**Background**
Families want a small camera drone that a child can fly indoors or on a calm day outside, with the picture on the controller itself. We want to sell a small camera quadcopter with a matching screen controller, as one set. Volume is 100,000 sets a year.

**Goals**
- Flight pack rated 3.7 V, 24 W in hover and 12 minutes per charge.
- Full thrust of at least 1.5 times the flying weight.
- Rotors shielded at the rim, and from a palm laid on from above.
- Camera view adjustable in flight from 80° below the horizon to 80° above.
- Controller picture of at least 3.5 inches diagonal, and 2 hours' use per charge.
- Control and picture to 50 m in the open.
- 200 flights without replacing a motor.

**Constraints**
- Aircraft: at most 170 mm long, 190 mm wide, 50 mm high and 150 g.
- Controller: at most 165 × 140 × 65 mm with everything that stands out of it, and 250 g.
- The controller must also hold a phone 65 to 80 mm wide.
- Both units charge from 5 V through USB-C. Recordings go on a microSD card, 15 × 11 × 1 mm.
- The aircraft must survive a 1 m fall onto a hard floor.
- Toy standards EN 71-1 and EN IEC 62115 apply; a child must not be able to reach a bare lithium cell.
- Ex-works cost of the set: at most 30 US dollars.
- The maker is a toy-electronics factory with a tool room, moulding, printing, machining, circuit-board assembly and final assembly. Nearby suppliers offer castings, pressings, turned and sintered parts, extrusions, formed sheet, springs, rubber, die-cut goods and catalogue components.

# The design

**What hover asks for**

I budget 128 g for the aircraft: mouldings 45, motors 24, propellers 4, battery 37, boards 8, camera pod 6, wires and screws 4. Each rotor must therefore lift 32 g in hover. At 3.7 V, 24 W is 6.5 A, so 12 minutes takes 1,300 mAh. The other load cases are a fall, a bump against furniture, and thumbs on the controller. For the last two, the guards' bands and the stick necks have still to be worked out.

**Ducts around a narrow body**

Open rotors with bumpers would be lighter, but a palm could reach them. I put each rotor in a duct and clip a ribbed guard over each pair.

The propellers are 59 mm across. Induced power rises as diameter falls, so 50 mm propellers would push hover towards 28 W. The rotor axes stand at x = ±38 and y = ±45 mm. With a throat radius of 31, 28 mm remains between the left and right throats, and the belly fills 26.7 mm of it.

That width settles the stacking. The pack is 78.5 mm long, the flight board 73.5 and the camera pod about 24. End to end they make 176 mm, over the 170 limit. The boards therefore lie above the pack, and the body is 43 mm high.

**Motors that are also the feet**

Brushed can motors are cheaper, but their brushes are unlikely to last 200 flights, which is 40 hours. I use 1303 brushless outrunners of 9,000 rpm/V, driven without sensors.

- Hover takes about 2 mN m at 18,000 rpm. At 23,800 rpm, thrust grows with speed squared to 56 g and torque to 3.5 mN m, the motor's peak.
- The torque constant is 60/(2π × 9,000) = 1.06 mN m/A, so that peak needs 3.3 A plus losses. The motor is rated at 3.5 A.
- Back EMF at 23,800 rpm is 2.6 V, which leaves about 1 V for resistance. The driver holds the speed there.
- Each shaft is 1.5 mm and runs in two 1.5 × 4 × 2 ball bearings.

The motors stand below the propellers in cups, and the foot of each cup rests on the floor. This was meant to save separate legs, but the 1 m fall calls for them. Three struts tie each cup to its duct: two are 2.4 mm wide, and the third is 5.4 mm wide with a channel for the motor leads.

If one narrow strut carried all 0.55 N of peak thrust, the moment at the throat would be 0.55 × 31 = 17 N mm. The rounded section there is 2.4 mm high with a modulus of about 1.9 mm³, which gives 9 MPa. ABS takes about 40. The fall governs, not flight.

The cost aim decides this layout. One ABS moulding forms the belly, lower ducts, struts, cups, feet and wire channels, where plate arms would add parts and screws.

**Propellers and guards that come off**

The propellers are PA6, pressed over a light knurl of 1.56 mm with a bore of 1.49. I estimate 20 to 30 N to pull one off, against 0.55 N of thrust; as nylon creeps, the pull has to be measured after storage. A 0.7 mm gap under the hub takes a lever. One raised dot marks a clockwise propeller and its motor strut, two mark the other hand.

The guards are PP because their clips must flex. Twelve barbs would otherwise need slides, so the band is notched above each one and the mould shuts through it.

**A camera that tilts on its own servo**

A gimbal with two or three axes would steady the picture better, but it costs more motors and mass. One tilt axis is all the brief asks for, and it keeps the cost down.

The body behind the camera is full of boards, so the 2 g class servo goes inside the pod. Its square horn is held by the nose, and the pod turns around it. If the pod's whole 6 g hung 12.6 mm from the axis, it would need 0.7 mN m. The servo gives 10, which leaves a reserve for friction and the ribbon.

The cover is cut back to x = 45 and slotted under its brow, so the upright barrel clears it by about 0.2 mm, and by about 2 mm at the 80° asked for. The camera ribbon is necked to 6 mm and hangs in a loop that tilting bends only flatwise.

**A pack that a child can handle**

One 1,300 mAh pouch cell sits in a two-part ABS case, welded shut so that the bare cell is out of reach. At 15 C it gives 19.5 A. Peak demand is about 15 A, and the blade plug is rated at 20 A.

The pack slides in from the tail and plugs in as it seats. Two ribs under it run in grooves of the belly, so it cannot enter upside down.

**Controller: sticks above the screen**

I choose a 4.3 inch display module, 105.5 × 67.2 mm. Sticks beside it would each need a ring 33.8 mm across at its foot, or 173 mm in all, over the 165 limit. They go above the display, and the case is 146 mm wide.

Bought two-axis units reach 30°. The dome's neck meets the shell at 27.5°, so the shell takes the thumb's push.

The phone clamp is a slider in the rear shell, drawn in by an extension spring. It travels 95 mm and opens to 91. I estimate its grip at 5 to 7 N. A soft TPU pad faces the phone.

The video antenna lies under bare plastic at the top edge, clear of the display. The 1,200 mAh cell feeds about 0.5 A.

**Moulds for 100,000 sets**

At this volume the housings, keys and propellers are injection moulded. Aircraft walls are about 1 mm and controller walls 1.6. Drawn faces generally lean by 0.7°, and faces where the mould halves shut on each other by 3.2°.

Lips and hooks have windows under them, so most moulds open straight. The controller's front shell is the exception: one slide forms its side ports, another the shoulder-key windows and sound slots.

The boards are FR4. Film and foam are die-cut. Motors, servo, cameras, cells, display, switches and stick units are bought.

**Wires, assembly and service**

1. Motors go into the lower frame, and their leads run up the wide struts.
2. The flight board is screwed down and the leads are soldered from above. Six screws are meant to keep its resonance above rotor speed, which a vibration test must show. The video board follows.
3. The upper shell lies upside down with the power button in it. The frame is lowered onto its four spigots and screwed.
4. The pod drops into the open nose, its plugs go in from the front, and the front cover closes it.
5. Propellers, guards and pack go on last.

In the controller, six wires join two sockets that face opposite ways. The lead turns half round so that pin 1 meets pin 1.

**Check against the brief**

- Aircraft size: met, 154 × 168 × 43.3 mm over the guards, of 170 × 190 × 50. The legs and the larger cell named below must share the 6.7 mm left in height.
- Aircraft mass: met by estimate, 128 g of 150, before the additions named below. They have to be weighed against the 22 g left.
- Controller size: met, 146 × 123 × 57 mm with sticks and closed clamp, of 165 × 140 × 65.
- Controller mass: met by estimate, 215 g of 250; mouldings and boards have still to be weighed.
- 3.7 V and 24 W in hover: missed with the additions that the aircraft needs. At 128 g it is to be tested, but hover power grows with mass to the power of 1.5, so 10 g of additions would make it 24 × (138 / 128)^1.5 = 27 W. More efficient propellers must win that back, which has to be measured.
- 12 minutes: missed in practice. 1.3 Ah / 6.5 A is exactly 12 minutes, with nothing left for landing or climbing. The pack needs a larger cell, sized together with the hover power its own mass adds, and more room in the body.
- Thrust: met by calculation at 3.7 V and 128 g, 4 × 56 / 128 = 1.75. It falls to 1.5 at 4 × 56 / 1.5 = 149 g, or sooner by what the added ribs cost, so it must be worked out again with all additions. On a nearly empty cell: to be tested.
- Shielding: met for a rim contact and a palm laid on lightly; the ribs stand over 4 mm above the blades. How far they give under a hard push is to be tested. Missed for a child's finger, which can still pass between them: more ribs above and below the rotors must keep it off the blades. Their spacing and stiffness have to be worked out, and the thrust they cost has to be measured.
- Tilt: met, 90° each way for 80°.
- Picture: met, 4.3 inches for 3.5.
- Controller running time: met by calculation, 1.2 / 0.5 = 2.4 hours for 2; the 0.5 A is still to be measured.
- Phone width: met, up to 91 mm for 65 to 80. The rebate for the phone's edge is only about 6.5 mm high, so thick phones with square edges sit less securely. The slider must lie lower, or the rebate reach higher, to hold them too.
- USB-C and microSD: the openings are there, 9.2 × 3.5 and 14.5 × 2.4 mm; the sockets on the boards aren't in the model yet.
- Bare cells out of reach: met; the flight cell is welded into its case, and the controller's lies behind four screws. The pack's slits beside its latch are 1 mm wide. Its weld must also stay shut in the fall tests.
- Range, 200 flights and both toy standards: to be tested.
- 1 m fall: missed by calculation. Stopping within the 3.2 mm under the belly takes 0.128 × 9.81 / 0.0032 = 390 N; a narrow strut yields at 0.55 × 40 / 9 = 2.4 N. Legs under the duct rings must take the landing instead of the cups, and the struts must be stronger: even if the legs gave by all 6.7 mm of free height, a motor and propeller of 7 g would load their struts with 0.007 × 9.81 / 0.0067 = 10.2 N. Both have still to be sized, and then tried in falls.
- Cost: not costed; a priced parts list must be set against the 30 US dollars before release. The combined frame, single tilt axis and mostly slide-free moulds serve it.

Three more weak spots stay open. Charging the flight pack at 0.28 A takes over 4.6 hours: the charging board needs a stronger charger, unless the buyer, still to be asked, agrees to that time. The blade tips run more than 2 mm from the duct, which gives up some of a duct's thrust; the new propellers must narrow that gap. The lower motor transistors see only about 3 V at the gate, so they must be a type rated for that.

The model that follows has no larger cell, more efficient propellers, added ribs, legs, stronger struts, deeper hold for thick phones or sockets for USB-C and microSD yet, and must not be released without them.

design.py (build123d, millimetres) builds the pieces and their assembly, and ends with product, the parts list, where each made piece names the folder of its shop programs. Its other words: bodies: what moves as one, the first standing still; joins: how the copies of a body hold; joints: a tree, each at 0 in the pose drawn; after: joints that move first; holds_by: the pair that keeps a setting, or hand, or load; stops: copies that meet at the end of a range; springs: their two ends; cables: drawn only; order: each copy with the way it comes from, and how far; show: about six seconds of the product at work; comes_out: pulls right out; beside: lies by the product; limbs: a latch, tab or flap that bends as part of its piece; yearly: how many are made in a year; spec: the ratings, loads, sizes and flows of such a product; drives: what moves each axis; tools: tool points with their payload; balances: it walks, flies, swims or balances. Part 1 of 3:

FILE: design.py
"""Ducted camera quadcopter and its screen controller."""

import math
from functools import cache

from build123d import *


# ---------------------------------------------------------------- aircraft: x forward, y left, z up
WALL = 1.0
DRAFT, SHUT_OFF = 0.7, 3.2  # the second where the mould's halves shut on each other
SPLIT_Z = 20  # upper shell on lower frame
ROTOR_X, ROTOR_Y = 38, 45
ROTORS = {"front left": (1, 1), "front right": (1, -1), "rear right": (-1, -1), "rear left": (-1, 1)}
BLADE_ANGLES = {"front left": 2, "front right": 0, "rear right": 180, "rear left": 190}

RIM_R, RIM_Z = 37.6, 23.5
LIP_R, LIP_CREST = 4.7, 36  # the bell mouth: its radius, and where it runs out level
LIP_Z = RIM_Z - LIP_R
LIP_FOOT = LIP_CREST - math.sqrt(LIP_R**2 - (SPLIT_Z - LIP_Z) ** 2)
THROAT_R, HEEL_R, DUCT_Z = 31, 35.1, 15.6  # the ring's underside is flat from the throat to the heel
CROTCH_Y, CROTCH_R = 67.5, 6.8
FAIRING_Y = 12.4  # the wing root ends inside the fuselage here

FUSELAGE = [  # x, half width at the split, half width and height of the crease, height of the crown
    (-60, 10.8, 8.8, 26.2, 27.8),
    (-46, 12.4, 9.2, 29.7, 31.6),
    (-32, 13.8, 9.8, 32.9, 34.9),
    (-18, 15.0, 10.3, 35.9, 37.9),
    (-4, 15.6, 10.8, 38.5, 40.4),
    (10, 15.7, 11.2, 40.4, 42.2),
    (24, 15.5, 11.4, 41.4, 43.1),
    (38, 15.3, 11.6, 41.7, 43.3),
    (52, 14.8, 11.8, 41.0, 42.4),
    (66, 12.8, 11.7, 38.6, 39.8),
]
NOSE_X, TAIL_X, TAIL_R = 63.6, -57.8, 28
SEAM_X, SEAM_GAP, SEAM_FOOT, COVER_Z, CHEEK_X = 18.8, 0.15, (16.8, 27.6), 23.8, 57
FACET_X, FACET_Y, CHEEK_R = 35.5, 13, 1.4
NOTCH_X, NOTCH_Y, NOTCH_R, BROW_Z, CHEEK_Z = 45, 10.3, 1.2, 36.8, 33.5
BROW_SLOT_Y, BROW_SLOT_Z, BROW_LEDGE = 5.5, 38, 1  # the slot under the brow, and the ledge on each side of it
PANEL_X, PANEL_Z, PANEL_SLOPE, PANEL_L, PANEL_W, PANEL_R, FILM = -32.7, 34.6, 13, 18, 12.6, 0.6, 0.5
POWER_X, POWER_Z, POWER_D, POWER_COLLAR = 7, 41.9, 6.2, 3.4

TILT_X, TILT_Z, TILT_RANGE = 53.6, 26.4, 90
POD_FRONT, POD_REAR, POD_R, POD_Y, POD_WALL = 9.4, 12.6, 11, 9.9, 1.2
BARREL_R, BARREL_X, BEZEL_R = 8.4, 11.6, 7.3
TRUNNION_D, HORN_W, SADDLE_W, SADDLE_Y = 3, 2.6, 4.6, 13.6
THRUST_D, THRUST_Y, CHEEK_CORE = 4, FACET_Y - WALL - 0.25, (59.5, 11.2)  # the shoulders that locate the pod, and the hollow of each cheek
POD_SCREWS = [(6.2, -6.1), (-6.2, -6.1)]  # y, z
SERVO_L, SERVO_T, SERVO_Y = 13.6, 6.4, (-6.6, 8.4)  # 2 g class servo
CAMERA_W, CAMERA_T, CAMERA_H, LENS_D = 8.5, 2.8, 7.2, 6.6
RIBBON_NECK, RIBBON_TAIL, SERVO_LEAD_Y = 6, 12.5, -4.3  # the camera's ribbon is narrow but for its 24 contacts
CAMERA_RIB_Y, SERVO_RIB_Y, SERVO_STOP_Z = 2.9, 4.3, 2.3

BELLY_Z, BELLY_Y, BELLY_X = 4.5, 13.35, (-55, 42.5)
PAD_R, PAD_Z, MOTOR_Z, PAD_RIM_Z, FOOT_R = 8.9, 5.7, 7, 10.5, 3.8
STRUT_ANGLES, WIRE_STRUT_ANGLE = (-6, 114), 228
STRUT_W, STRUT_H, STRUT_EDGE_R, WIRE_STRUT_W, CHANNEL_W = 2.4, 3.1, 0.7, 5.4, 3.2
STRUT_Z, STRUT_PARTING = (8.8, 16.6), 0.9  # its top at the pad and at the throat, and its widest place below that
STRUT_END, WIRE_STRUT_END = HEEL_R - 0.4, 37  # here their undersides run out flush in the duct's
STRUT_ROOT = [(-1.5, 1.4), (-0.5, 0.85), (0.7, 0.35), (2, 0.1), (3.5, 0)]  # where a strut leaves the cup: how far out, how much wider on each side
BELL_D, BELL_Z, BELL_TOP, SHAFT_D = 16.4, (5.3, 10.8), 12.1, 1.5
MOTOR_PCD, MOTOR_SCREW_ANGLES = 9, (60, 180, 300)  # three M1.6 on a circle of 9
SHAFT_KNURL, SHAFT_KNURL_Z, SHAFT_TEETH = (1.44, 1.56), (0.6, 3.6), 10  # light straight knurl under the propeller
MOTOR_BEARING, MOTOR_BEARING_Z = (4, 2), (0.4, 7.7)  # 1.5 x 4 x 2
PROP_Z, HUB_D, HUB_H = MOTOR_Z + BELL_TOP, 10.4, 4.9
HUB_BORE, PRY_GAP = SHAFT_D - 0.01, 0.7  # it pulls off with 20 to 30 N, and a lever goes under its skirt
DOT_D, DOT_H, DOT_PITCH = 1.3, 0.3, 2.4  # one dot marks a clockwise propeller and its motor, two an anticlockwise one
BLADE = [  # radius, leading edge, trailing edge, height of the leading edge, fall to the trailing edge
    (3.5, 2.6, -2.8, 3.7, 2.2),
    (8, 3.9, -4.2, 3.7, 2.7),
    (13, 5.6, -6.0, 3.7, 3.6),
    (18, 6.2, -6.6, 3.7, 3.7),
    (23, 6.1, -6.4, 3.7, 3.2),
    (30, 5.2, -5.4, 3.6, 2.3),
]
PROP_R, BLADE_T, BLADE_EDGE = 29.6, 1.0, 0.6

GUARD_X, GUARD_RING_R, GUARD_Z, GUARD_RING_D, GUARD_RIB_D = 37, 16.3, 29.8, 1.7, 1.5
GUARD_DOME = [(17.8, GUARD_Z), (24, 29.3), (30, 28.1), (34.5, 26.4), (37.8, 24.0)]  # radius, height
INNER_SPOKES = (189, -35, 67)
SPOKE_BLEND = [(-0.1, 2.3, 0.66), (1.1, 1.3, 0.64), (2.2, 0.85, 0.58), (3.4, 0.5, 0.42)]  # where a spoke leaves the ring: how far out, half width, half height
OUTER_SPOKES = [(189, 183), (-35, -28), (34, 30), (106, 116)]  # angle on the ring, angle on the rim
BAND_R, BAND_LIP_R, BAND_Z, BAND_END, BRIDGE_X = (37.75, 38.75), 36.9, (21.6, 24.6), -30, 3.4
CLIP_ANGLES, CLIP_ARC, CLIP_W, CLIP_R, BARB_R, CLIP_Z = (-21, 52, 134), 8, 5.2, 0.8, 37, 18.8

LEAD_IN = 0.3
PILOT, CLEAR, WELL, BOSS = 1.1, 1.6, 3.1, 3.1  # for the thread-forming screws of 1.4
SEAT_Z, SEAT_T = DUCT_Z + 1.1, 0.9
RING_SCREW_R, RING_SCREW_ANGLES = 34, (-48, 14)
WEB_SCREW_Y, SPIGOT_D, SPIGOT_PLAY, SPIGOT_DEPTH = (25, 52), BOSS - 0.2, 0.15, 1.6  # their bosses locate the upper shell in sockets of the frame
COVER_SCREWS, COVER_SEAT_Z = [(38.2, 8), (38.2, -8)], 18
FLIGHT_Z, FLIGHT_T, BOARD_Y = 22.3, 1.0, 10.4
FLIGHT_SCREWS = [(x, s * y) for x, y in ((0, 16), (23, 8), (-14, 14)) for s in (1, -1)]  # the last pair keeps the tail's resonance above the rotors' speed
FLIGHT_EDGE = [(33.5, 5.2), (26.8, 5.2), (26.8, BOARD_Y), (12.6, BOARD_Y), (11.6, 16.6), (4, 19.5), (-4, 19.5), (-11, 17), (-16.2, 16), (-16.2, BOARD_Y), (-40, BOARD_Y)]  # left half
MOTOR_PADS_X, MOTOR_PADS_Y = (2.6, 6.2, 9.8), 13.4
VIDEO_Z, VIDEO_T, VIDEO_X, VIDEO_SCREWS = 30, 0.8, (-10, 33), [(29.7, 7.5), (29.7, -7.5)]
BOARD_HOLE, STEM_HOLE = 1.7, 3
NOSE_SOCKET, LINK_SOCKET = (30.2, 0), (-21, 7.4)  # on the flight board; at its nose the servo's socket lies on top and the downward camera's underneath, both open forward
RIBBON_SOCKET, LINK_PADS, ANTENNA_SOCKET = (23.2, 0), [(-8, y) for y in (-8.6, -6.6, -4.6, -2.6)], (-6.6, 2)  # on the video board
FLOW_X, BARO_AT, ANTENNA_FOAM_AT, FOAM, FOAM_R = 32, (-4, 0), (-6.6, 7), (6, 7), 1
ANTENNA, ANTENNA_Y = (7, 18, 0.3), 38.5  # on the floor between the left ducts
PACK_X, PACK_Y, PACK_Z, PACK_WALL = (-57.5, 21), 11.95, (5.7, 12.7, 19.8), 1
PACK_KEY_Y, PACK_KEY_W, PACK_KEY_Z, PACK_PLAY = 8.7, 1, 4.4, 0.2  # two ribs under the pack run in the belly's keels; upside down they meet the tail
GUIDE_T, GUIDE_X, GUIDE_Y, RAIL_END, RAIL_Y = 0.9, (-33, -22.5, 16.5), 10.75, -43, 5  # fins and rails of the upper shell over the pack
SOCKET_W, SOCKET_H, SOCKET_L, SOCKET_FLANGE = 10, 5, 4.5, 1.2  # two-blade battery connector
BLADE_Y, BLADE_HEIGHTS, BLADE_REACH, PLUG_X, POCKET_Z = 2.5, {1: 3.4, -1: 2.6}, 3.6, (22.2, 26.2), 16.5  # the plus blade is the higher one
CELL_X, CELL_W, CELL_T = (-41, 14), 21, 11  # pouch cell 112155, its tabs forward
CHARGE_X, CHARGE_Z, CHARGE_T, CHARGE_PADS, CHARGE_LAMP_Y = (-56.2, -42.5), 10.2, 0.8, (-44.3, 8), 7.8  # the pack's charging board
PACK_PEG_X, PACK_PEG_Y, PACK_PEG_D, PACK_RIB_Y = (-48, 17), 8.4, 1.6, 5.6
LATCH_ROOT_X, LATCH_BARB_X, LATCH_TIP_X, LATCH_W, LATCH_T, LATCH_BARB, LATCH_RANGE = -38, -51, -52, 12, 1.4, 1, 5
SWITCH_L, SWITCH_W, SWITCH_H, KEY_TRAVEL = 4.2, 3.2, 2.5, 0.2  # tactile switch
KEY_PLAY, FLANGE_T = 0.3, 1  # a key's flange stands clear of the shell, so that no switch is held down

# ---------------------------------------------------------------- controller: x right, y to its top edge, z out of its face
CASE_WALL, CASE_RIB = 1.6, 1.4
SHOULDER_START, SHOULDER_ANGLE = 37, 14  # the top edge falls toward each side
CASE_X, CASE_Y, CASE_SPLIT, BACK_R = 73.2, (-60, 56.8), -21, 9  # the back rounds off toward both sides and the lower edge
CASE_BACK, BACK_TOP = CASE_SPLIT - BACK_R, 5  # and over this width toward the top edge
CASE_PLAN = [(CASE_X, CASE_Y[0], 21), (CASE_X, CASE_Y[1] - (CASE_X - SHOULDER_START) * math.tan(math.radians(SHOULDER_ANGLE)), 6), (SHOULDER_START, CASE_Y[1], 8), (27, CASE_Y[1], 2), (24, 53.6, 2), (14.3, 53.6, 0.8), (12.5, 50.6, 2)]  # right half
DECK_X, BEVEL, SCREEN_Z = 54, 33, -2
SURROUND_X, SURROUND_Y, SURROUND_R, SURROUND_Z, FLOOR_Z = 64.4, (-56.2, 12.6), 17, -3.3, -4.8
WINDOW, WINDOW_Y, WINDOW_T = (104.4, 60.4), -23.2, 1
DISPLAY, DISPLAY_Y, DISPLAY_Z = (105.5, 67.2, 3), -21, -4.3  # 4.3 inch module
DISPLAY_POCKET, DISPLAY_RIB_L, DISPLAY_RIB_X = (DISPLAY[0] + 0.5, DISPLAY[1] + 0.2), 12, 30  # its pocket, and the ribs that carry the pocket down to its back
STICK_X, STICK_Y, STICK_PIVOT, STICK_RANGE = 42.2, 30.2, -9.5, 27.5  # the neck meets the ring there, before the unit's own 30 degrees end
STICK_RING_R, STICK_RING_H, STICK_HOLE_R, DOME_R, DOME_SKIRT = 13.3, 3, 9.6, 13.5, 17
NECK_D, NECK_Z = 6.6, 12.6
TIP_D, TIP_Z, TIP_FLUTES, TIP_TEETH = 9.4, (20, 21, 30.5), 24, 12
STICK_BODY, STICK_RISE, YOKE_D, BARREL_D, LEVER_D, LEVER_Z = 13.2, 7.5, 8.2, 5, 4, (6.3, 13.4)
STICK_LEGS, STICK_LEG_HOLE = [(a * 12.65 / 2, b * 10 / 2) for a in (1, -1) for b in (1, -1)], 1.5  # the four soldered legs of the unit's frame
SPIGOT_KNURL, SPIGOT_TEETH, SPIGOT_H = (5.3, 5.7), 12, 6
ROUND_KEY_X, ROUND_KEY_Y, ROUND_KEY_D, POWER_KEY_D, COLLAR_Z = 16.2, 25, 8.8, 10.8, -5
SIDE_KEY_X, SIDE_KEY_Y, SIDE_KEY, SIDE_COLLAR_Z = 64.9, (33.2, 23.5), (7, 7.2), -9.5
SCREEN_KEY_X, SCREEN_KEY_Y, SCREEN_KEY = 59.2, (-5.3, -17.8, -30.3), (6.8, 5.2)
SHOULDER_ALONG, SHOULDER_Z, SHOULDER_KEY = 14.5, -9.1, (25, 10, 5)
KEY_GAP = 0.25
LAMP_Y, LAMP_PITCH, LAMP_D, LAMPS = 38.6, 2.9, 1.2, 5
PIPE_D, PIPE_GAP, PIPE_FLANGE = 1.7, 1.3, (14.6, 2.8, 1.2)  # the light guide's rods, how far over the board they end, and the flange that joins them
SOUND_X, SOUND_PITCH, SOUND_SLOT, SOUND_SLOTS = -28.8, 2.8, (1.3, 5), 3  # the sounder's slots in the top edge
CARD_SLOT, USB_SLOT, BLANK_PORT, RESET_HOLE = (-10.4, -11, 14.5, 2.4), (-25, -11.5, 9.2, 3.5), (13, -17.2, 9.4, 4.4), (-33.2, -10.6, 1.2)  # y, z, sizes
GRIP_X, GRIP_Y, GRIP, GRIP_H, GRIP_R = 45, 29, (34, 26), 5.9, 3
CLAMP_W, CLAMP_Y, CLAMP_FACE, CLAMP_TOP, CLAMP_R, CLAMP_EDGE_R = 46, (53.9, 63.4), 59, -0.4, 4.2, 1.6
CLAMP_TRAVEL = 95  # it opens to 91 under the pad's lip
REBATE_X, REBATE_DEPTH, REBATE_Z = (24, 42), 0.45, -16.5  # the phone's edge stands in this rebate of the top edge, behind the shoulder keys
JAW_LIP, JAW_LIP_Z = 2, -15  # the pad reaches over the phone's other edge
SLIDER_W, SLIDER_END, SLIDER_Z, SLIDER_PLAY = 34, -54.4, (-27.3, -23), 0.2  # the phone's back lies on it
EAR_L, EAR_W, EAR_T, KEEPER_START = 7, 2, 1.6, 8  # the slider's ears, and where the lips over them begin
HOLD_DOWN_X, HOLD_DOWN_GAP = (14, 22), 0.5  # two blades of the front shell keep the slider down until its ears are under the lips
SPRING_D, SPRING_WIRE, SPRING_FREE, SPRING_Y, SPRING_Z, SPRING_POST = 4.4, 0.45, 53, (-50, 8), -25.2, 3
SPRING_NOSE = (1.8, 1.2, 1)  # width, reach and thickness of the nose that keeps a hook on its post
LOCATOR_X, LOCATOR_Y, LOCATOR_H = (26, 44), (-32, -12, 8), 1.8  # ribs of the rear shell that locate the front one
CASE_PILOT, CASE_CLEAR, CASE_WELL, CASE_BOSS = 1.6, 2.2, 4.3, 4  # for the thread-forming screws of 2
CASE_SCREWS = [(s * x, y) for x, y in ((58.5, -46.5), (25.5, 45)) for s in (1, -1)]
CONTROL_Z, CONTROL_T, CONTROL_SCREWS = STICK_PIVOT - STICK_RISE, 1.6, [(s * x, y) for x, y in ((26, 18.2), (56, 18.2), (12.5, 43)) for s in (1, -1)]
CONTROL_EDGE = [(70.3, 14.8), (70.3, 37.5), (58.8, 40.5), (60.5, 47.4), (40.1, 52.5), (37.4, 41.5), (22, 41.5), (22, 47.5)]  # right half
RECEIVER_Z, RECEIVER_T, RECEIVER_X, RECEIVER_Y = -8.6, 1.2, (-71.1, 64), (-42, 7.5)
RECEIVER_SCREWS = [(s * SCREEN_KEY_X, y) for y in (2.6, -38.2) for s in (1, -1)]
CASE_BOARD_HOLE = 2.2
CELL_SOCKET, CONTROL_LINK, RECEIVER_LINK, DISPLAY_SOCKET = (64.3, 20.4), (-8, 18.6), (-26, 3.6), (0, 1.2)
DECODER_AT, DECODER_SOCKET, CASE_ANTENNA_Y = (0, -29), (-4.5, -35.1), 44.5  # the video antenna lies under the deck, at the top edge
CASE_CELL, CASE_CELL_AT, DISPLAY_FOAM, DISPLAY_FOAM_AT = (34, 50, 6), (40.5, -14), (30, 12, 1.8), [(-30, -30), (30, -30)]
CONTROLLER_AT, CONTROLLER_TILT, CONTROLLER_TURN = (165.1, -5, 34.1), 4.7, -0.8

DRONE = Rot(0, 0, -90)
CONTROLLER = Pos(*CONTROLLER_AT) * Rot(0, 0, CONTROLLER_TURN) * Rot(CONTROLLER_TILT, 0, 0)


# ---------------------------------------------------------------- features
def tan(degrees):
    return math.tan(math.radians(degrees))


def polar(r, degrees, x=0, y=0):
    return x + r * math.cos(math.radians(degrees)), y + r * math.sin(math.radians(degrees))


def ease(t):
    t = min(max(t, 0), 1)
    return t * t * (3 - 2 * t)


def outline(corners):
    """A face through corners (x, y), rounded where a corner is (x, y, radius)."""
    points = [Vector(*c[:2]) for c in corners]
    if sum(a.cross(b).Z for a, b in zip(points, points[1:] + points[:1])) < 0:
        return outline(corners[::-1])
    turns = []
    for k, corner in enumerate(corners):
        at, radius = points[k], corner[2] if len(corner) > 2 else 0
        back, on = (points[k - 1] - at).normalized(), (points[(k + 1) % len(points)] - at).normalized()
        half = math.radians(back.get_angle(on)) / 2
        reach = radius / math.tan(half)
        turns.append((at + back * reach, at + (back + on).normalized() * (radius / math.sin(half) - radius), at + on * reach) if radius else (at,))
    edges = []
    for turn, following in zip(turns, turns[1:] + turns[:1]):
        if len(turn) > 1:
            edges.append(Edge.make_three_point_arc(*turn))
        if (following[0] - turn[-1]).length > 1e-6:
            edges.append(Edge.make_line(turn[-1], following[0]))
    return Face(Wire(edges))


def inset(corners, by):
    """The same outline, so much smaller all round."""
    points = [Vector(*c[:2]) for c in corners]
    way = 1 if sum(a.cross(b).Z for a, b in zip(points, points[1:] + points[:1])) > 0 else -1
    moved = []
    for k, corner in enumerate(corners):
        a, b = (points[k] - points[k - 1]).normalized(), (points[(k + 1) % len(points)] - points[k]).normalized()
        at = points[k] + Vector(-a.Y - b.Y, a.X + b.X) * (way * by / (1 + a.dot(b)))
        radius = max(corner[2] - math.copysign(1, way * a.cross(b).Z) * by, 0.2) if len(corner) > 2 and corner[2] else 0
        moved.append((at.X, at.Y, radius))
    return moved


def both_sides(half):
    """A whole outline from its right half."""
    return [*half, *[(-c[0], *c[1:]) for c in half[::-1]]]


def box(x0, x1, y0, y1, r=0):
    return [(x0, y0, r), (x1, y0, r), (x1, y1, r), (x0, y1, r)]


def centred(x, y, w, h, r=0):
    return box(x - w / 2, x + w / 2, y - h / 2, y + h / 2, r)


def slab(corners, z0, z1, draft=0, plane=Plane.XY):
    """An outline at z0, drawn to z1; with draft it narrows on the way."""
    start = Pos(0, 0, z0) * outline(corners)
    if not draft:
        return plane * Solid.extrude(start, (0, 0, z1 - z0))
    end = Pos(0, 0, z1) * outline(inset(corners, abs(z1 - z0) * tan(draft)))
    return plane * Solid.make_loft([start.outer_wire(), end.outer_wire()], ruled=True)


def across_y(corners, y0, y1):
    """An outline (x, z), drawn from y0 to y1."""
    return slab(corners, -y0, -y1, plane=Plane.XZ)


def across_x(corners, x0, x1, draft=0):
    """An outline (y, z), drawn from x0 to x1."""
    return slab(corners, x0, x1, draft, Plane.YZ)


def turned(corners, x=0, y=0, start=0, arc=360):
    """A section (radius, z) revolved about the upright through x, y."""
    return Pos(x, y) * Rot(0, 0, start) * Solid.revolve(Plane.XZ * outline(corners), arc, Axis.Z)


def post(x, y, z0, z1, d, draft=0):
    """A round boss or pin of diameter d at z0; with draft it thickens toward z1."""
    return turned([(0, z0), (d / 2, z0), (d / 2 + abs(z1 - z0) * tan(draft), z1), (0, z1)], x, y)


def pilot(x, y, mouth, floor, d):
    """A blind hole with a lead-in at its mouth."""
    return turned([(0, mouth), (d / 2 + LEAD_IN, mouth), (d / 2, mouth + math.copysign(LEAD_IN, floor - mouth)), (d / 2, floor), (0, floor)], x, y)


def knurl(root, crest, teeth):
    """The outline of a straight knurl between two diameters."""
    return [polar((crest, root)[k % 2] / 2, 180 * k / teeth) for k in range(2 * teeth)]


def four(shape):
    """A feature of the front left duct, on all four."""
    pair = [shape, shape.mirror(Plane.YZ)]
    return [*pair, *[s.mirror(Plane.XZ) for s in pair]]


def two(shape, plane=Plane.XZ):
    return [shape, shape.mirror(plane)]


def power_mark(r, width, z):
    """The open ring and the bar of a power key, from z upward; the ring is open toward +x."""
    return [turned(box(r - width, r, z, z + 2), start=35, arc=290), slab(box(-0.4, r, -width / 2, width / 2, 0.3), z, z + 2)]


SUB, BOTH = Mode.SUBTRACT, Mode.INTERSECT


# ---------------------------------------------------------------- the aircraft's skin; w is the depth under it
def fuselage_section(x, base, half, crease, crown, w):
    foot, belly, corner, top = Vector(base, SPLIT_Z), Vector(base - 0.3, (SPLIT_Z + crease) / 2), Vector(half, crease), Vector(0, 2 * crown - crease)
    side, roof = (corner - belly).normalized(), (top - corner).normalized()
    corner += Vector(-side.Y - roof.Y, side.X + roof.X) * (1.04 * w / (1 + side.dot(roof)))
    foot, belly = foot - Vector(w, w), belly - Vector(1.08 * w, 0.5 * w)
    top = Vector(0, 2 * (crown - 1.04 * w) - corner.Y)
    below, above = corner + (belly - corner).normalized() * 0.7, corner + (top - corner).normalized() * 0.7
    left = lambda p: (x, p.X, p.Y)
    right = lambda p: (x, -p.X, p.Y)
    return Wire([
        Edge.make_bezier(left(foot), left(belly), left(below)),
        Edge.make_bezier(left(below), left(corner), left(above)),
        Edge.make_bezier(left(above), left(top - Vector(0, above.Y - corner.Y)), right(above)),
        Edge.make_bezier(right(above), right(corner), right(below)),
        Edge.make_bezier(right(below), right(belly), right(foot)),
        Edge.make_line(right(foot), left(foot)),
    ])


def cheek_facet(w):
    """The flat that keeps the cheek out of the front duct."""
    y, end = FACET_Y - w, CHEEK_X - 0.8 + 20 * w
    floor = [(FACET_X - w, y + 0.05, 17), (end, y + 0.05, 17), (end, y - 0.3, 45), (FACET_X - w, y - 0.3, 45)]
    mouth = [(FACET_X - 13 - w, y + 3.05, 17), (end + 2, y + 3.05, 17), (end + 2, y + 2.7, 45), (FACET_X - 13 - w, y + 2.7, 45)]
    return Solid.make_loft([Wire.make_polygon(floor), Wire.make_polygon(mouth)], ruled=True)


@cache
def fuselage(w=0):
    with BuildPart() as body:
        add(Solid.make_loft([fuselage_section(*row, w) for row in FUSELAGE]))
        add(two(cheek_facet(w)), mode=SUB)
        # the tail is round in plan, and its top edge is broken
        r = TAIL_R - w
        add(turned([(r + 0.1, 18), (r - 0.4, 26.6 - 0.6 * w, 3), (r - 7, 35 - 0.6 * w), (50, 35), (50, 18)], TAIL_X + TAIL_R, 0, 140, 80), mode=SUB)
        if w:
            add(across_y([(CHEEK_X, 15), (70, 15), (70, 50), (NOTCH_X - 1.2 * w, 50), (NOTCH_X - 1.2 * w - 0.3, CHEEK_Z), (CHEEK_X - 0.3, CHEEK_Z)], -20, 20), mode=SUB)
        else:
            add(across_y([(NOSE_X, 19), (70, 19), (70, 46), (47, 46), (NOSE_X - 0.3, 38.6, 5)], -20, 20), mode=SUB)
    return body.part


def wing_root(r, angle, w):
    """How far the deck between two ducts has risen toward the fuselage."""
    y = polar(r, angle, ROTOR_X, ROTOR_Y)[1] + 0.7 * w
    rise = 2.0 * ((ROTOR_Y + 0.7 * w - y) / 30) ** 2 + 4.6 * math.exp(min((14.5 - y) / 3.8, 4))
    out = max(r - LIP_FOOT - 1.1 * w, 0)
    return 9 * math.tanh(rise / 9) * math.tanh(out / 8) * math.tanh(out / 1.5) * ease((270 - angle) / 25) * ease((angle - 180) / 10)


def lip_edge(angle, w):
    """The bell mouth on one radial plane, from the throat to its crest."""
    radius = LIP_R - w
    first = math.degrees(math.asin((SPLIT_Z - w - LIP_Z) / radius))
    points = [polar(radius, 180 - first - (90 - first) * k / 6, LIP_CREST, LIP_Z) for k in range(7)]
    return Edge.make_spline([(*polar(r, angle, ROTOR_X, ROTOR_Y), z + wing_root(r, angle, w)) for r, z in points], parameters=list(range(7)))


def fairing_section(angle, w):
    lip = lip_edge(angle, w)
    radii = [LIP_CREST + 1.5 * k for k in range(12)]
    deck = Edge.make_spline([(*polar(r, angle, ROTOR_X, ROTOR_Y), RIM_Z - w + wing_root(r, angle, w)) for r in radii], parameters=list(range(12)))
    foot = Vector((deck @ 1).X, (deck @ 1).Y, SPLIT_Z - w)
    return Wire([lip, deck, Edge.make_line(deck @ 1, foot), Edge.make_line(foot, lip @ 0)])


@cache
def upper_duct(w=0):
    """The front left duct above the split, with its share of the deck."""
    lip = lip_edge(270, w)
    at = lambda r, z: Vector(ROTOR_X, ROTOR_Y - r, z)
    corners = [lip @ 1, at(RIM_R - 0.5 - w, RIM_Z - w), at(RIM_R - 0.05 - w, RIM_Z - 0.5 - w), at(RIM_R - w, SPLIT_Z - w), lip @ 0]
    section = Face(Wire([lip, *[Edge.make_line(a, b) for a, b in zip(corners, corners[1:])]]))
    with BuildPart() as duct:
        add(Solid.make_loft([fairing_section(angle, w) for angle in range(180, 271, 5)]))
        add(slab(box(0, 60, FAIRING_Y - 1.2 * w, 60), 10, 40), mode=BOTH)
        add(Solid.revolve(section, 270, Axis((ROTOR_X, ROTOR_Y, 0), (0, 0, 1))))
        add(slab([(0, ROTOR_Y), (ROTOR_X - LIP_CREST - 0.05, ROTOR_Y), polar(LIP_CREST + 0.05, 150, ROTOR_X, ROTOR_Y), (0, CROTCH_Y)], SPLIT_Z - w, RIM_Z - w)
            - post(ROTOR_X, ROTOR_Y, 15, 30, 2 * LIP_CREST + 0.1) - post(0, CROTCH_Y, 18, 25, 2 * (CROTCH_R + w), 1))
    return duct.part


def behind_seam(gap=0):
    """The upper shell's side of the seam, which opens upward."""
    plan = [(0, -20), (SEAM_X - 4.5, -20), (SEAM_X, -11.3), (SEAM_X, 11.3), (SEAM_X - 4.5, 20), (0, 20)]
    return slab(inset(plan, gap), COVER_Z - 1, 47, DRAFT if gap else -DRAFT)


COVER_EDGE = [(10, SEAM_FOOT[1]), SEAM_FOOT, (24.5, COVER_Z), (CHEEK_X, COVER_Z)]  # x, z


def cover_zone(gap=0):
    """What the front cover takes of the fuselage."""
    return across_y([*COVER_EDGE, (CHEEK_X + 0.15, 10), (70, 10), (70, 46), (10, 46)] if not gap else [*COVER_EDGE[:-1], (70, COVER_Z), (70, 46), (10, 46)], -19, 19) - behind_seam(gap)


def ring_screws():
    return [(a * x, b * y) for x, y in (polar(RING_SCREW_R, t, ROTOR_X, ROTOR_Y) for t in RING_SCREW_ANGLES) for a, b in ROTORS.values()]


def web_screws():
    return [(0, s * y) for y in WEB_SCREW_Y for s in (1, -1)]


PANEL_PLACE = Pos(PANEL_X, 0, PANEL_Z) * Rot(0, -PANEL_SLOPE, 0)
PANEL_LAMPS = [(PANEL_X + a * 4, b * 3) for a, b in ROTORS.values()]


def panel_seat(grow, z0, z1):
    """An upright prism on the icon panel's sloping outline."""
    face = PANEL_PLACE * Pos(0, 0, z0) * outline(centred(0, 0, PANEL_L + 2 * grow, PANEL_W + 2 * grow, PANEL_R + grow))
    return Solid.extrude(face, (0, 0, z1 - z0))


def button_bore():
    mouth, r = POWER_Z - POWER_COLLAR, POWER_D / 2 + 0.11
    low = r + (POWER_COLLAR + 1 - LEAD_IN) * tan(DRAFT)
    return turned([(0, POWER_Z + 1), (r, POWER_Z + 1), (low, mouth + LEAD_IN), (low + LEAD_IN, mouth), (low + LEAD_IN, mouth - 1), (0, mouth - 1)], POWER_X)


def tail_vent():
    return across_x(both_sides([(RAIL_Y - 1.4, SPLIT_Z - 1), (RAIL_Y - 1.6, SPLIT_Z + 3, 1)]), TAIL_X - 1, TAIL_X + 2.5)


@cache
def upper_body(w=0):
    with BuildPart() as body:
        add(fuselage(w))
        if not w:
            add(slab(box(CHEEK_X - SEAM_GAP, 70, -20, 20), SPLIT_Z - 1, 50, -DRAFT), mode=SUB)
        add(four(upper_duct(w)))
        if not w:
            add(cover_zone(SEAM_GAP), mode=SUB)
    return body.part


@cache
def make_upper_shell():
    boss_z = SEAT_Z + SEAT_T
    with BuildPart() as room:
        add(upper_body(WALL))
        for t in RING_SCREW_ANGLES:  # screw bosses span the ring's channel
            add(four(Pos(ROTOR_X, ROTOR_Y) * Rot(0, 0, t) * slab(centred(RING_SCREW_R, 0, 7, BOSS + 0.2), 18, 24, -1)), mode=SUB)
        add([post(x, y, boss_z, 30, BOSS, DRAFT) for x, y in web_screws()], mode=SUB)
        add(post(POWER_X, 0, POWER_Z - POWER_COLLAR, 45, POWER_D + 2.6, 1) - slab(centred(POWER_X - POWER_D / 2, 0, 4, 1.5), 30, POWER_Z - 1.6), mode=SUB)  # the power button's collar, slotted for its lug
        # rails at the tail and fins beside the boards hold the pack down
        add(two(slab(box(TAIL_X - 1, RAIL_END, RAIL_Y - GUIDE_T / 2, RAIL_Y + GUIDE_T / 2), SPLIT_Z - 2, 40, -0.55)), mode=SUB)
        for x in GUIDE_X:
            add(two(slab(box(x - GUIDE_T / 2, x + GUIDE_T / 2, GUIDE_Y, 28), SPLIT_Z - 2, 45, -0.55)), mode=SUB)
    with BuildPart() as shell:
        add(upper_body())
        add(room.part, mode=SUB)
        add([ramp for x in GUIDE_X for ramp in two(across_y([(x - 0.8, SPLIT_Z), (x, SPLIT_Z), (x - 0.8, SPLIT_Z + 0.6)], GUIDE_Y - 1, PACK_Y + 0.1))] + [tail_vent()], mode=SUB)
        add([post(x, y, boss_z, SPLIT_Z + 0.5, SPIGOT_D) for x, y in ring_screws() + web_screws()])
        add([pilot(x, y, boss_z, SEAT_Z + 4.6, PILOT) for x, y in ring_screws() + web_screws()], mode=SUB)
        # flat seat of the icon panel, with a window for each lamp
        add(panel_seat(0.8, -FILM - WALL, 0.1))
        add(panel_seat(0.15, -FILM, 2), mode=SUB)
        add([post(x, y, 28, 40, 2) for x, y in PANEL_LAMPS], mode=SUB)
        add(button_bore(), mode=SUB)
        # saddles of the camera pod: round for the trunnion, square for the servo's horn
        add(two(slab(box(TILT_X - SADDLE_W / 2, TILT_X + SADDLE_W / 2, FACET_Y - WALL + 0.1, SADDLE_Y), RIM_Z - 0.7, TILT_Z - 0.6, DRAFT)))
        add(across_y(centred(TILT_X, TILT_Z, HORN_W + 0.04, HORN_W), 10, 15), mode=SUB)
        add(Pos(TILT_X, 0, TILT_Z) * Rot(90, 0, 0) * post(0, 0, 10, 15, TRUNNION_D + 0.2), mode=SUB)
    return shell.part


def pod_notch():
    """Room for the pod: between the cheeks, under the brow, and below the cheeks' waist."""
    between, brow, waist = (slab(box(x, 70, -NOTCH_Y, NOTCH_Y, r), CHEEK_Z, z, -DRAFT) for x, z, r in ((NOTCH_X, 46, NOTCH_R), (NOTCH_X - 3, BROW_Z, 0), (NOTCH_X - 3, 10, 0)))
    ledges = two(slab(box(NOTCH_X - 1, NOTCH_X + BROW_LEDGE, BROW_SLOT_Y + 0.3, NOTCH_Y + 1), CHEEK_Z, BROW_SLOT_Z))
    slot = across_x(box(-BROW_SLOT_Y, BROW_SLOT_Y, CHEEK_Z + 1, BROW_SLOT_Z, 0.6), NOTCH_X - 3, NOTCH_X + 1)
    x, y = CHEEK_CORE
    return [between - ledges, brow + slot, waist + slab(box(CHEEK_X - 1.5, x, -y, y), CHEEK_Z, 10, -DRAFT)]


@cache
def make_front_cover():
    half = SADDLE_W / 2 + 1.1
    with BuildPart() as arch:  # over a bearing of the pod
        add(across_y([(TILT_X - half - 0.2, 22), (TILT_X + half + 0.2, 22), (TILT_X + half, TILT_Z + 3.8, 3.2), (TILT_X - half, TILT_Z + 3.8, 3.2)], 11, 16))
        add(across_x([(11, 20), (SADDLE_Y + 1.3, 20), (SADDLE_Y + 1.05, TILT_Z + 2.4, 2), (12.4, TILT_Z + 5), (11, TILT_Z + 5)], 40, 60), mode=BOTH)
        fillet([e for e in arch.edges() if e.center().Y > 13.2 and e.center().Z > 22.5 and (e.geom_type != GeomType.LINE or e.bounding_box().size.Z > 1)], 0.8)
    with BuildPart() as cheek:  # it hangs down in front of the duct
        add(across_y([(CHEEK_X + 0.05, 21), (CHEEK_X + 0.15, 16.4), (NOSE_X - 0.1, 16.4, 3), (NOSE_X - 0.1, 21)], 10, 16))
        add(across_x([(10, 16), (12.5, 16), (13.15, 21), (10, 21)], 50, 70), mode=BOTH)
        fillet([e for e in cheek.edges() if e.bounding_box().min.Y > 12 and e.center().X > CHEEK_X + 1 and e.center().Z < 20.9], CHEEK_R - 0.4)
    with BuildPart() as cover:
        add(fuselage())
        fillet([e for e in cover.edges() if e.bounding_box().min.X > NOSE_X - 2 and e.bounding_box().size.Z > 1], CHEEK_R)
        add(two(arch.part))
        add(cover_zone(), mode=BOTH)
        add(fuselage(WALL) - [post(x, y, 18, 46, BOSS, DRAFT) for x, y in COVER_SCREWS], mode=SUB)
        add(two(cheek.part))
        add(pod_notch(), mode=SUB)
        add([post(ROTOR_X, s * ROTOR_Y, COVER_Z, 10, 2 * RIM_R + 0.3, DRAFT) for s in (1, -1)], mode=SUB)
        add([post(x, y, COVER_SEAT_Z + WALL, COVER_Z + 1, BOSS + 2 * WALL * tan(DRAFT), DRAFT) for x, y in COVER_SCREWS])
        add([pilot(x, y, COVER_SEAT_Z + WALL, COVER_SEAT_Z + 6, PILOT) for x, y in COVER_SCREWS], mode=SUB)
        add(two(slab(box(TILT_X - SADDLE_W / 2 - 0.15, TILT_X + SADDLE_W / 2 + 0.15, 11, SADDLE_Y + 0.15), 22, TILT_Z - 0.4)), mode=SUB)
        add(across_y(centred(TILT_X, TILT_Z - 1, HORN_W + 0.1, HORN_W + 2.04), 11, SADDLE_Y + 0.15), mode=SUB)
        r = TRUNNION_D / 2 + 0.1
        add(across_y([(TILT_X - r, 24), (TILT_X + r, 24), (TILT_X + r, TILT_Z + r, r), (TILT_X - r, TILT_Z + r, r)], -11, -SADDLE_Y - 0.15), mode=SUB)
    return cover.part


# ---------------------------------------------------------------- lower frame
def lower_ring(w=0):
    throat = (LIP_FOOT + w + 0.05, DUCT_Z + w, w / 2) if w else (THROAT_R, DUCT_Z)
    return [(LIP_FOOT + w, SPLIT_Z + w), throat, (HEEL_R - 0.45 * w, DUCT_Z + w, 0.6 * w), (RIM_R - 0.1 - w, 18.9 + 0.3 * w, 2.5 - w), (RIM_R - w, SPLIT_Z + w)]


def keel(w):
    """The groove for a rib of the pack, wider at its mouth"""
    half, mouth, end = PACK_KEY_W / 2 + PACK_PLAY + WALL, BELLY_X[0], PACK_X[1] + 0.8
    plan = [(x, PACK_KEY_Y + s * y) for s in (1, -1) for x, y in [(mouth - 3, half + 0.9), (mouth + 4, half), (end, half)][::s]]
    return slab(inset(plan, w), PACK_KEY_Z - PACK_PLAY - WALL + w, BELLY_Z + 1.5 + w, -DRAFT)


@cache
def lower_body(w=0):
    """Belly, ducts and the floor between them, below the split."""
    flank = BELLY_Y - w - (SPLIT_Z - BELLY_Z) * tan(DRAFT)
    with BuildPart() as web:
        add(slab([(0, 10), (22, 10), (22, 45), (8, CROTCH_Y - 3), (0, CROTCH_Y - 3)], DUCT_Z + w, SPLIT_Z + w))
        add(post(ROTOR_X, ROTOR_Y, 10, 30, 67), mode=SUB)
        add(turned([(0, 25), (CROTCH_R + w, 25), (CROTCH_R + w + 0.2, 18.9 + 0.3 * w, 2.5 - w), (CROTCH_R + 0.45 * w + 3.5, DUCT_Z - 1 + w), (0, DUCT_Z - 1 + w)], 0, CROTCH_Y), mode=SUB)
    with BuildPart() as body:
        add(across_x(both_sides([(flank, BELLY_Z + w, 3 - w), (BELLY_Y - w, SPLIT_Z + w)]), BELLY_X[0] - 1 - w, BELLY_X[1]))
        add(across_y([(BELLY_X[1] - w, 25), (BELLY_X[1] - 0.4 - w, BELLY_Z - 0.3 + w, 2.5 - w), (30, 2.5 + w), (30, 0), (50, 0), (50, 25)], -15, 15), mode=SUB)
        add(four(turned(lower_ring(w), ROTOR_X, ROTOR_Y)) + four(web.part) + two(keel(w)))
        if w:
            add(across_y([(BELLY_X[1] - w, 25), (BELLY_X[1] - w - 0.3, 10), (BELLY_X[1] + 1, 10), (BELLY_X[1] + 1, 25)], -11, 11), mode=SUB)
        else:  # a fillet where the ducts' floor leaves the belly
            low, y = (BELLY_Y - (SPLIT_Z - z) * tan(DRAFT) for z in (DUCT_Z - 1, DUCT_Z))
            root = [(low - 0.4, DUCT_Z - 1), (low, DUCT_Z - 1), (y, DUCT_Z, 0.6), (y + 0.65, DUCT_Z), (y + 0.65, DUCT_Z + 0.4), (low - 0.4, DUCT_Z + 0.4)]
            add(two(across_x(root, BELLY_X[0] + 2.2, BELLY_X[1] - 0.3)))
    return body.part


def strut_z(r):
    return STRUT_Z[0] + (STRUT_Z[1] - STRUT_Z[0]) * (r - PAD_R) / (THROAT_R - PAD_R)


def strut(width, end):
    """Along +x of a duct: it flares out of the motor's cup and rises straight into the ring."""
    def section(r, wider):
        top, under = strut_z(r), max(PAD_Z + (DUCT_Z - PAD_Z) * (r - PAD_R) / (end - PAD_R), PAD_Z + 0.05)
        half = width / 2 + wider
        return (Plane.YZ.offset(r) * outline(both_sides([(half - (top - under) * tan(2), under, STRUT_EDGE_R - 0.1), (half, top, STRUT_EDGE_R)]))).outer_wire()

    root = [section(PAD_R + out, wider) for out, wider in STRUT_ROOT]
    return Solid.make_loft(root) + Solid.make_loft([root[-1], section(end + 0.2, 0)], ruled=True)


WIRE_STRUT = Pos(ROTOR_X, ROTOR_Y) * Rot(0, 0, WIRE_STRUT_ANGLE)
CLIP_WINDOW_R, RISER_R = 24, 33.8


def strut_bar(y, width, tops, depth, draft=0):
    """A bar along the wire strut, under the points (radius, z) of its top; with draft it widens downward."""
    half, lean = width / 2, depth * tan(draft)
    ends = [[(r, y + side, z - drop) for side, drop in ((half, 0), (-half, 0), (-half - lean, depth), (half + lean, depth))] for r, z in tops]
    return WIRE_STRUT * Solid.make_loft([Wire.make_polygon(end) for end in ends], ruled=True)


def wire_channel():
    """Open below, from the motor's cup to a hole in the duct's floor"""
    roof = [(r, strut_z(r) - WALL) for r in (PAD_R - 1.7, THROAT_R + 1)]
    return strut_bar(0, CHANNEL_W, [(PAD_R - 2.6, roof[0][1]), *roof, (RISER_R + 1.1, roof[1][1])], 6, 1)


def wire_riser():
    return WIRE_STRUT * slab(centred(RISER_R, 0, 2.2, CHANNEL_W - 0.1), 12, DUCT_Z + 2 * WALL)


def clip_window(top=1):
    return strut_bar(0.6, CHANNEL_W - 1.1, [(r, strut_z(r) + top) for r in (CLIP_WINDOW_R - 2, CLIP_WINDOW_R + 2)], STRUT_H - 0.9 + top)


@cache
def motor_mount():
    """The front left motor's cup, foot and struts."""
    with BuildPart() as mount:
        add(turned([(0, 0), (FOOT_R, 0, 1), (FOOT_R + 0.4, 3.4, 3), (PAD_R - 2.3, PAD_Z, 1), (PAD_R - 0.05, PAD_Z, 0.8), (PAD_R, STRUT_Z[0] - STRUT_PARTING), (PAD_R - 0.05, PAD_RIM_Z), (0, PAD_RIM_Z)], ROTOR_X, ROTOR_Y))
        add([Pos(ROTOR_X, ROTOR_Y) * Rot(0, 0, angle) * strut(STRUT_W, STRUT_END) for angle in STRUT_ANGLES])
        add(WIRE_STRUT * strut(WIRE_STRUT_W, WIRE_STRUT_END))
        add(turned([(0, 1.3), (1.7, 1.3), (1.8, MOTOR_Z), (PAD_R - 1.1, MOTOR_Z), (PAD_R - WALL, 12), (0, 12)], ROTOR_X, ROTOR_Y), mode=SUB)
        for t in MOTOR_SCREW_ANGLES:
            x, y = polar(MOTOR_PCD / 2, t, ROTOR_X, ROTOR_Y)
            add([post(x, y, PAD_Z, -1, 3.5, 1), post(x, y, 5, 10, 1.8)], mode=SUB)
        # a tab under the wire strut's window keeps the leads in
        tab = strut_bar(0.85, CHANNEL_W - 1, [(r, strut_z(r) + 0.9 - STRUT_H) for r in (CLIP_WINDOW_R - 1.9, CLIP_WINDOW_R + 1.9)], 2)
        add(wire_channel() - tab, mode=SUB)
        add(clip_window(), mode=SUB)
    return mount.part


VENTS = [centred(x, 0, 1.8, 12, 0.8) for x in range(-34, 17, 5)]
WING_VENTS = [centred(a * x, b * 21, 1.8, 7, 0.8) for x in (6, 9.3) for a, b in ROTORS.values()]  # air from the pod's opening passes both boards and leaves here and at the tail
LATCH_WINDOW = box(LATCH_BARB_X - 0.15, LATCH_ROOT_X - 1, -LATCH_W / 2 - 0.5, LATCH_W / 2 + 0.5, 0.5)


def open_ends():
    """The battery's mouth at the tail, and the room in which the pod swings."""
    sill, lean = BELLY_X[0] + 0.4, SPLIT_Z * tan(SHUT_OFF)
    mouth = across_y([(sill - lean, SPLIT_Z), (sill, 0), (-60, 0), (-60, SPLIT_Z)], -BELLY_Y - 0.1, BELLY_Y + 0.1) - four(turned(lower_ring(), ROTOR_X, ROTOR_Y))
    return [mouth, across_x(both_sides([(11.3 + lean, 0), (11.3, SPLIT_Z)]), 40, 70) & slab(box(BELLY_X[1], 70, -20, 20), SPLIT_Z, 10, -DRAFT)]


def lead_notch():
    """In the belly's front wall, for the pod's leads when it looks up"""
    front, top = BELLY_X[1], SPLIT_Z + 1
    notch = across_x(both_sides([(BROW_SLOT_Y - 0.3, DUCT_Z, 1), (BROW_SLOT_Y - 0.3 + (top - DUCT_Z) * tan(SHUT_OFF), top)]), front - 1.6, front + 1)
    return notch & slab(box(front - 2, front + 0.05, -8, 8), DUCT_Z - 1, top + 1, -SHUT_OFF)


def plug_pocket():
    """A bulkhead stops the pack, and a pocket behind it takes the plug's push and pull"""
    (front, back), side, floor = PLUG_X, SOCKET_W / 2, BELLY_Z + WALL
    stop = PACK_X[1] + 0.07
    half = [(stop, BELLY_Y), (stop + WALL, BELLY_Y), (stop + WALL, side + 2.5), (front + 2, side + 2.5), (front + 3, side + 1.2), (back + 1.2, side + 1.2, 1)]
    pocket = box(front - 0.12, back + 0.15, -side - 0.15, side + 0.15)
    with BuildPart() as walls:
        add(slab(half + [(x, -y, *r) for x, y, *r in half[::-1]], POCKET_Z, floor - 0.4, -DRAFT))
        add(lower_body(WALL / 2), mode=BOTH)
        add(slab(pocket, POCKET_Z, BELLY_Z, DRAFT), mode=SUB)
        add(across_x(both_sides([(BLADE_Y + 0.8, PACK_Z[1] - 2.3), (BLADE_Y + 1, POCKET_Z + 1)]), stop - 1, front + 1), mode=SUB)
    return walls.part


def hand_dots(count):
    """Their places along a line."""
    return [(k - (count - 1) / 2) * DOT_PITCH for k in range(count)]

def barb_notches():
    """Through these the guards' barbs reach under the upper shell's rim"""
    notch = slab(box(RIM_R - 1.8, RIM_R + 0.1, -CLIP_W / 2 - 0.05, CLIP_W / 2 + 0.05), CLIP_Z - 0.1, SPLIT_Z, -SHUT_OFF)
    return [copy for t in CLIP_ANGLES for copy in four(Pos(ROTOR_X, ROTOR_Y) * Rot(0, 0, t) * notch)]


def screw_wells():
    return [post(x, y, SEAT_Z, 10, WELL, DRAFT) for x, y in ring_screws() + web_screws()] + [post(x, y, COVER_SEAT_Z, 0, WELL, DRAFT) for x, y in COVER_SCREWS]


@cache
def make_lower_frame():
    floor = BELLY_Z + WALL
    with BuildPart() as frame:
        add(lower_body())
        add(four(motor_mount()))
        add(lower_body(WALL), mode=SUB)
        add([*open_ends(), *barb_notches(), lead_notch()], mode=SUB)
        add(four(wire_riser()), mode=SUB)
        # seats of the shell screws
        add([post(x, y, SEAT_Z + SEAT_T, DUCT_Z + 0.7, WELL + 1.5) & lower_body(WALL / 2) for x, y in ring_screws() + web_screws()])
        add([post(x, y, SEAT_Z + SEAT_T + SPIGOT_DEPTH, DUCT_Z + 0.7, SPIGOT_D + 2.3) for x, y in web_screws()])
        add([pilot(x, y, SEAT_Z + SEAT_T + SPIGOT_DEPTH, SEAT_Z + SEAT_T, SPIGOT_D + SPIGOT_PLAY) for x, y in web_screws()], mode=SUB)
        add([post(x, y, 14, SEAT_Z + SEAT_T, CLEAR) for x, y in ring_screws() + web_screws()], mode=SUB)
        add(plug_pocket())
        # bosses of the two boards
        add([post(x, y, FLIGHT_Z, (DUCT_Z if abs(y) > BELLY_Y else BELLY_Z) + 0.5, BOSS, DRAFT) for x, y in FLIGHT_SCREWS])
        add([post(x, y, VIDEO_Z, floor - 0.5, BOSS, DRAFT) for x, y in VIDEO_SCREWS])
        add([pilot(x, y, FLIGHT_Z, FLIGHT_Z - 5, PILOT) for x, y in FLIGHT_SCREWS] + [pilot(x, y, VIDEO_Z, VIDEO_Z - 5, PILOT) for x, y in VIDEO_SCREWS], mode=SUB)
        # wells of the front cover's screws
        add([slab([(x - 2.5, y - 2.5, 2.4), (BELLY_X[1] - 0.9, y - 2.5), (BELLY_X[1] - 0.9, y + 2.5), (x - 2.5, y + 2.5, 2.4)], COVER_SEAT_Z + WALL, floor - 0.2, -DRAFT) & lower_body(WALL / 2) for x, y in COVER_SCREWS])
        add(screw_wells() + [post(x, y, 10, SPLIT_Z, CLEAR) for x, y in COVER_SCREWS], mode=SUB)
        # the downward camera's window, and a post that holds it against the plug's pocket
        add(slab(centred(FLOW_X + CAMERA_W / 2 + 0.7, 0, 1, 4), 12, floor - 0.5, -DRAFT))
        add(post(FLOW_X, 0, 0, floor + 1, LENS_D - 1.6), mode=SUB)
        add([slab(vent, 0, floor + 1) for vent in VENTS + [LATCH_WINDOW]] + [slab(vent, DUCT_Z - 1, DUCT_Z + WALL + 1) for vent in WING_VENTS], mode=SUB)
        for a, b in ROTORS.values():  # the dots of each motor's propeller, on its wide strut
            for r in (PAD_R + 4 + step for step in hand_dots(1 if a == b else 2)):
                x, y = polar(r, WIRE_STRUT_ANGLE, ROTOR_X, ROTOR_Y)
                add(post(a * x, b * y, strut_z(r) - 0.4, strut_z(r) + DOT_H, DOT_D))
    return frame.part


# ---------------------------------------------------------------- guards
def dome_z(r):
    """The height of the guard's ribs at this distance from the rotor's axis."""
    if r <= GUARD_DOME[0][0]:
        return GUARD_Z
    return sum(z * math.prod((r - other) / (at - other) for other, _ in GUARD_DOME if other != at) for at, z in GUARD_DOME)


def guard_plan(r, crotch):
    """Both ducts' outline at radius r, blended where they meet."""
    with BuildSketch() as plan:
        add(outline(both_sides([(8, ROTOR_Y - 3), (8, CROTCH_Y - 2.5)])))
        with Locations((0, CROTCH_Y)):
            Circle(crotch, mode=SUB)
        with Locations((ROTOR_X, ROTOR_Y), (-ROTOR_X, ROTOR_Y)):
            Circle(r)
    return plan.sketch


def clip_notch(angle):
    """In the band's lip, over a barb."""
    low, high = SPLIT_Z - 0.05, 26
    lean = (high - low) * tan(SHUT_OFF)
    notch = turned([(BAND_LIP_R - 0.2, low), (BAND_R[0] - 0.05, low), (BAND_R[0] + 0.07, high), (BAND_LIP_R - 0.2 - lean, high)], start=-CLIP_ARC, arc=2 * CLIP_ARC)
    return Pos(ROTOR_X, ROTOR_Y) * Rot(0, 0, angle) * (notch & across_x(both_sides([(CLIP_W / 2, low), (CLIP_W / 2 + lean, high)]), THROAT_R, BAND_R[1]))


def guard_cage():
    """Ring, hub and spokes over the front left duct."""
    half = GUARD_RING_D / 2
    blend = Solid.make_loft([Wire([Edge.make_ellipse(w, h, Plane.YZ.offset(out))]) for out, w, h in SPOKE_BLEND])
    with BuildPart() as cage:
        add(turned(centred(GUARD_RING_R, GUARD_Z, GUARD_RING_D, GUARD_RING_D, half - 0.2), GUARD_X, ROTOR_Y, 270))
        add(turned([(0, GUARD_Z - half + 0.05), (1.05, GUARD_Z - half + 0.05, 0.6), (1.05, GUARD_Z + half - 0.05, 0.6), (0, GUARD_Z + half - 0.05)], GUARD_X, ROTOR_Y))
        for angle in INNER_SPOKES:
            add(Pos(GUARD_X, ROTOR_Y, GUARD_Z) * Rot(0, 0, angle) * Rot(0, 90, 0) * post(0, 0, 0.45, GUARD_RING_R - 0.1, GUARD_RIB_D))
        for on_ring, on_rim in OUTER_SPOKES:
            a, b = Vector(polar(GUARD_RING_R + 0.1, on_ring, GUARD_X, ROTOR_Y)), Vector(polar(GUARD_DOME[-1][0] - 0.3, on_rim, ROTOR_X, ROTOR_Y))
            points = [a + (b - a) * (k / 6) for k in range(7)]
            path = Edge.make_spline([(p.X, p.Y, dome_z(math.hypot(p.X - ROTOR_X, p.Y - ROTOR_Y))) for p in points])
            add(Solid.sweep(Face(Wire.make_circle(GUARD_RIB_D / 2, Plane(path @ 0, z_dir=path % 0))), path))
            run = (b - a).normalized()
            add(Pos(a.X, a.Y, GUARD_Z) * Rot(0, 0, math.degrees(math.atan2(run.Y, run.X))) * blend)
            if b.X < BRIDGE_X:  # a web ties this spoke to the bridge between the ducts
                reach = (b.X - BRIDGE_X) / run.X
                add(Pos(b) * Rot(0, 0, math.degrees(math.atan2(-run.Y, -run.X))) * across_y([(0.4, RIM_Z + 0.4), (reach + 0.3, RIM_Z + 0.4), (reach + 0.3, dome_z(GUARD_DOME[-1][0] - 0.6 - reach)), (0.4, BAND_Z[1] - 0.2)], 0.03 - GUARD_RIB_D / 2, GUARD_RIB_D / 2 - 0.03))
    return cage.part


@cache
def make_left_guard():
    with BuildPart() as guard:
        # the band lies on the rims and hangs over them
        extrude(guard_plan(BAND_R[1], CROTCH_R - 1.1).moved(Pos(0, 0, BAND_Z[0])), BAND_Z[1] - BAND_Z[0], dir=(0, 0, 1))
        chamfer(guard.edges().group_by(Axis.Z)[-1], 0.4)
        extrude(guard_plan(BAND_R[0], CROTCH_R - 0.1).moved(Pos(0, 0, RIM_Z)), 5, dir=(0, 0, -1), mode=SUB)
        add(two(post(ROTOR_X, ROTOR_Y, 15, 30, 2 * BAND_LIP_R) - slab(box(0, BRIDGE_X, 0, 80), 15, 30), Plane.YZ), mode=SUB)
        add(slab(both_sides([(60, 0), polar(45, BAND_END, ROTOR_X, ROTOR_Y), (ROTOR_X, ROTOR_Y), (8, ROTOR_Y - 3.2)]), 15, 30), mode=SUB)
        add(slab(box(-5, 5, ROTOR_Y - 4, ROTOR_Y + 6), 15, RIM_Z), mode=SUB)
        # each clip is flush with the band, and curls in round the ring to end just under the split
        clip = [(BAND_R[0] + 0.1, BAND_Z[0] + 1), (BAND_R[1] - 0.2, BAND_Z[0] + 1), (BAND_R[1], BAND_Z[0]), (BAND_R[1] - 0.2, SPLIT_Z - 0.3, 2), (RIM_R + 0.35, CLIP_Z), (RIM_R - 0.15, CLIP_Z),
                (BARB_R + 0.03, SPLIT_Z - 0.45), (BARB_R, SPLIT_Z), (BAND_R[0] - 0.2, SPLIT_Z)]
        for angle in CLIP_ANGLES:
            flanks = Pos(ROTOR_X, ROTOR_Y) * Rot(0, 0, angle) * across_x(both_sides([(CLIP_W / 2 - 0.15, CLIP_Z - 0.05, CLIP_R), (CLIP_W / 2, BAND_Z[1])]), THROAT_R, BAND_R[1] + 1)
            add(two(turned(clip, ROTOR_X, ROTOR_Y, angle - CLIP_ARC, 2 * CLIP_ARC) & flanks, Plane.YZ))
            add(two(clip_notch(angle), Plane.YZ), mode=SUB)
        add(two(guard_cage(), Plane.YZ))
    return guard.part


def make_right_guard():
    with BuildPart() as guard:
        add(mirror(make_left_guard(), Plane.XZ, mode=Mode.PRIVATE))
    return guard.part


# ---------------------------------------------------------------- propellers and motors
def blade_z(row, s):
    """The camber line, s from 0 at the leading edge to 1 at the trailing edge."""
    return row[3] - row[4] * (0.65 * s + 0.35 * s * s)


def blade_section(row):
    r, lead, trail = row[:3]
    stations = [k / 4 for k in range(5)]
    thick = lambda s: BLADE_EDGE + (BLADE_T + 1.5 / r - BLADE_EDGE) * 4 * s * (1 - s)
    top, under = ([(r, lead + (trail - lead) * s, blade_z(row, s) + side * thick(s) / 2) for s in stations] for side in (1, -1))
    return Wire([Edge.make_spline(top, parameters=stations), Edge.make_line(top[-1], under[-1]), Edge.make_spline(under[::-1], parameters=stations), Edge.make_line(under[0], top[0])])
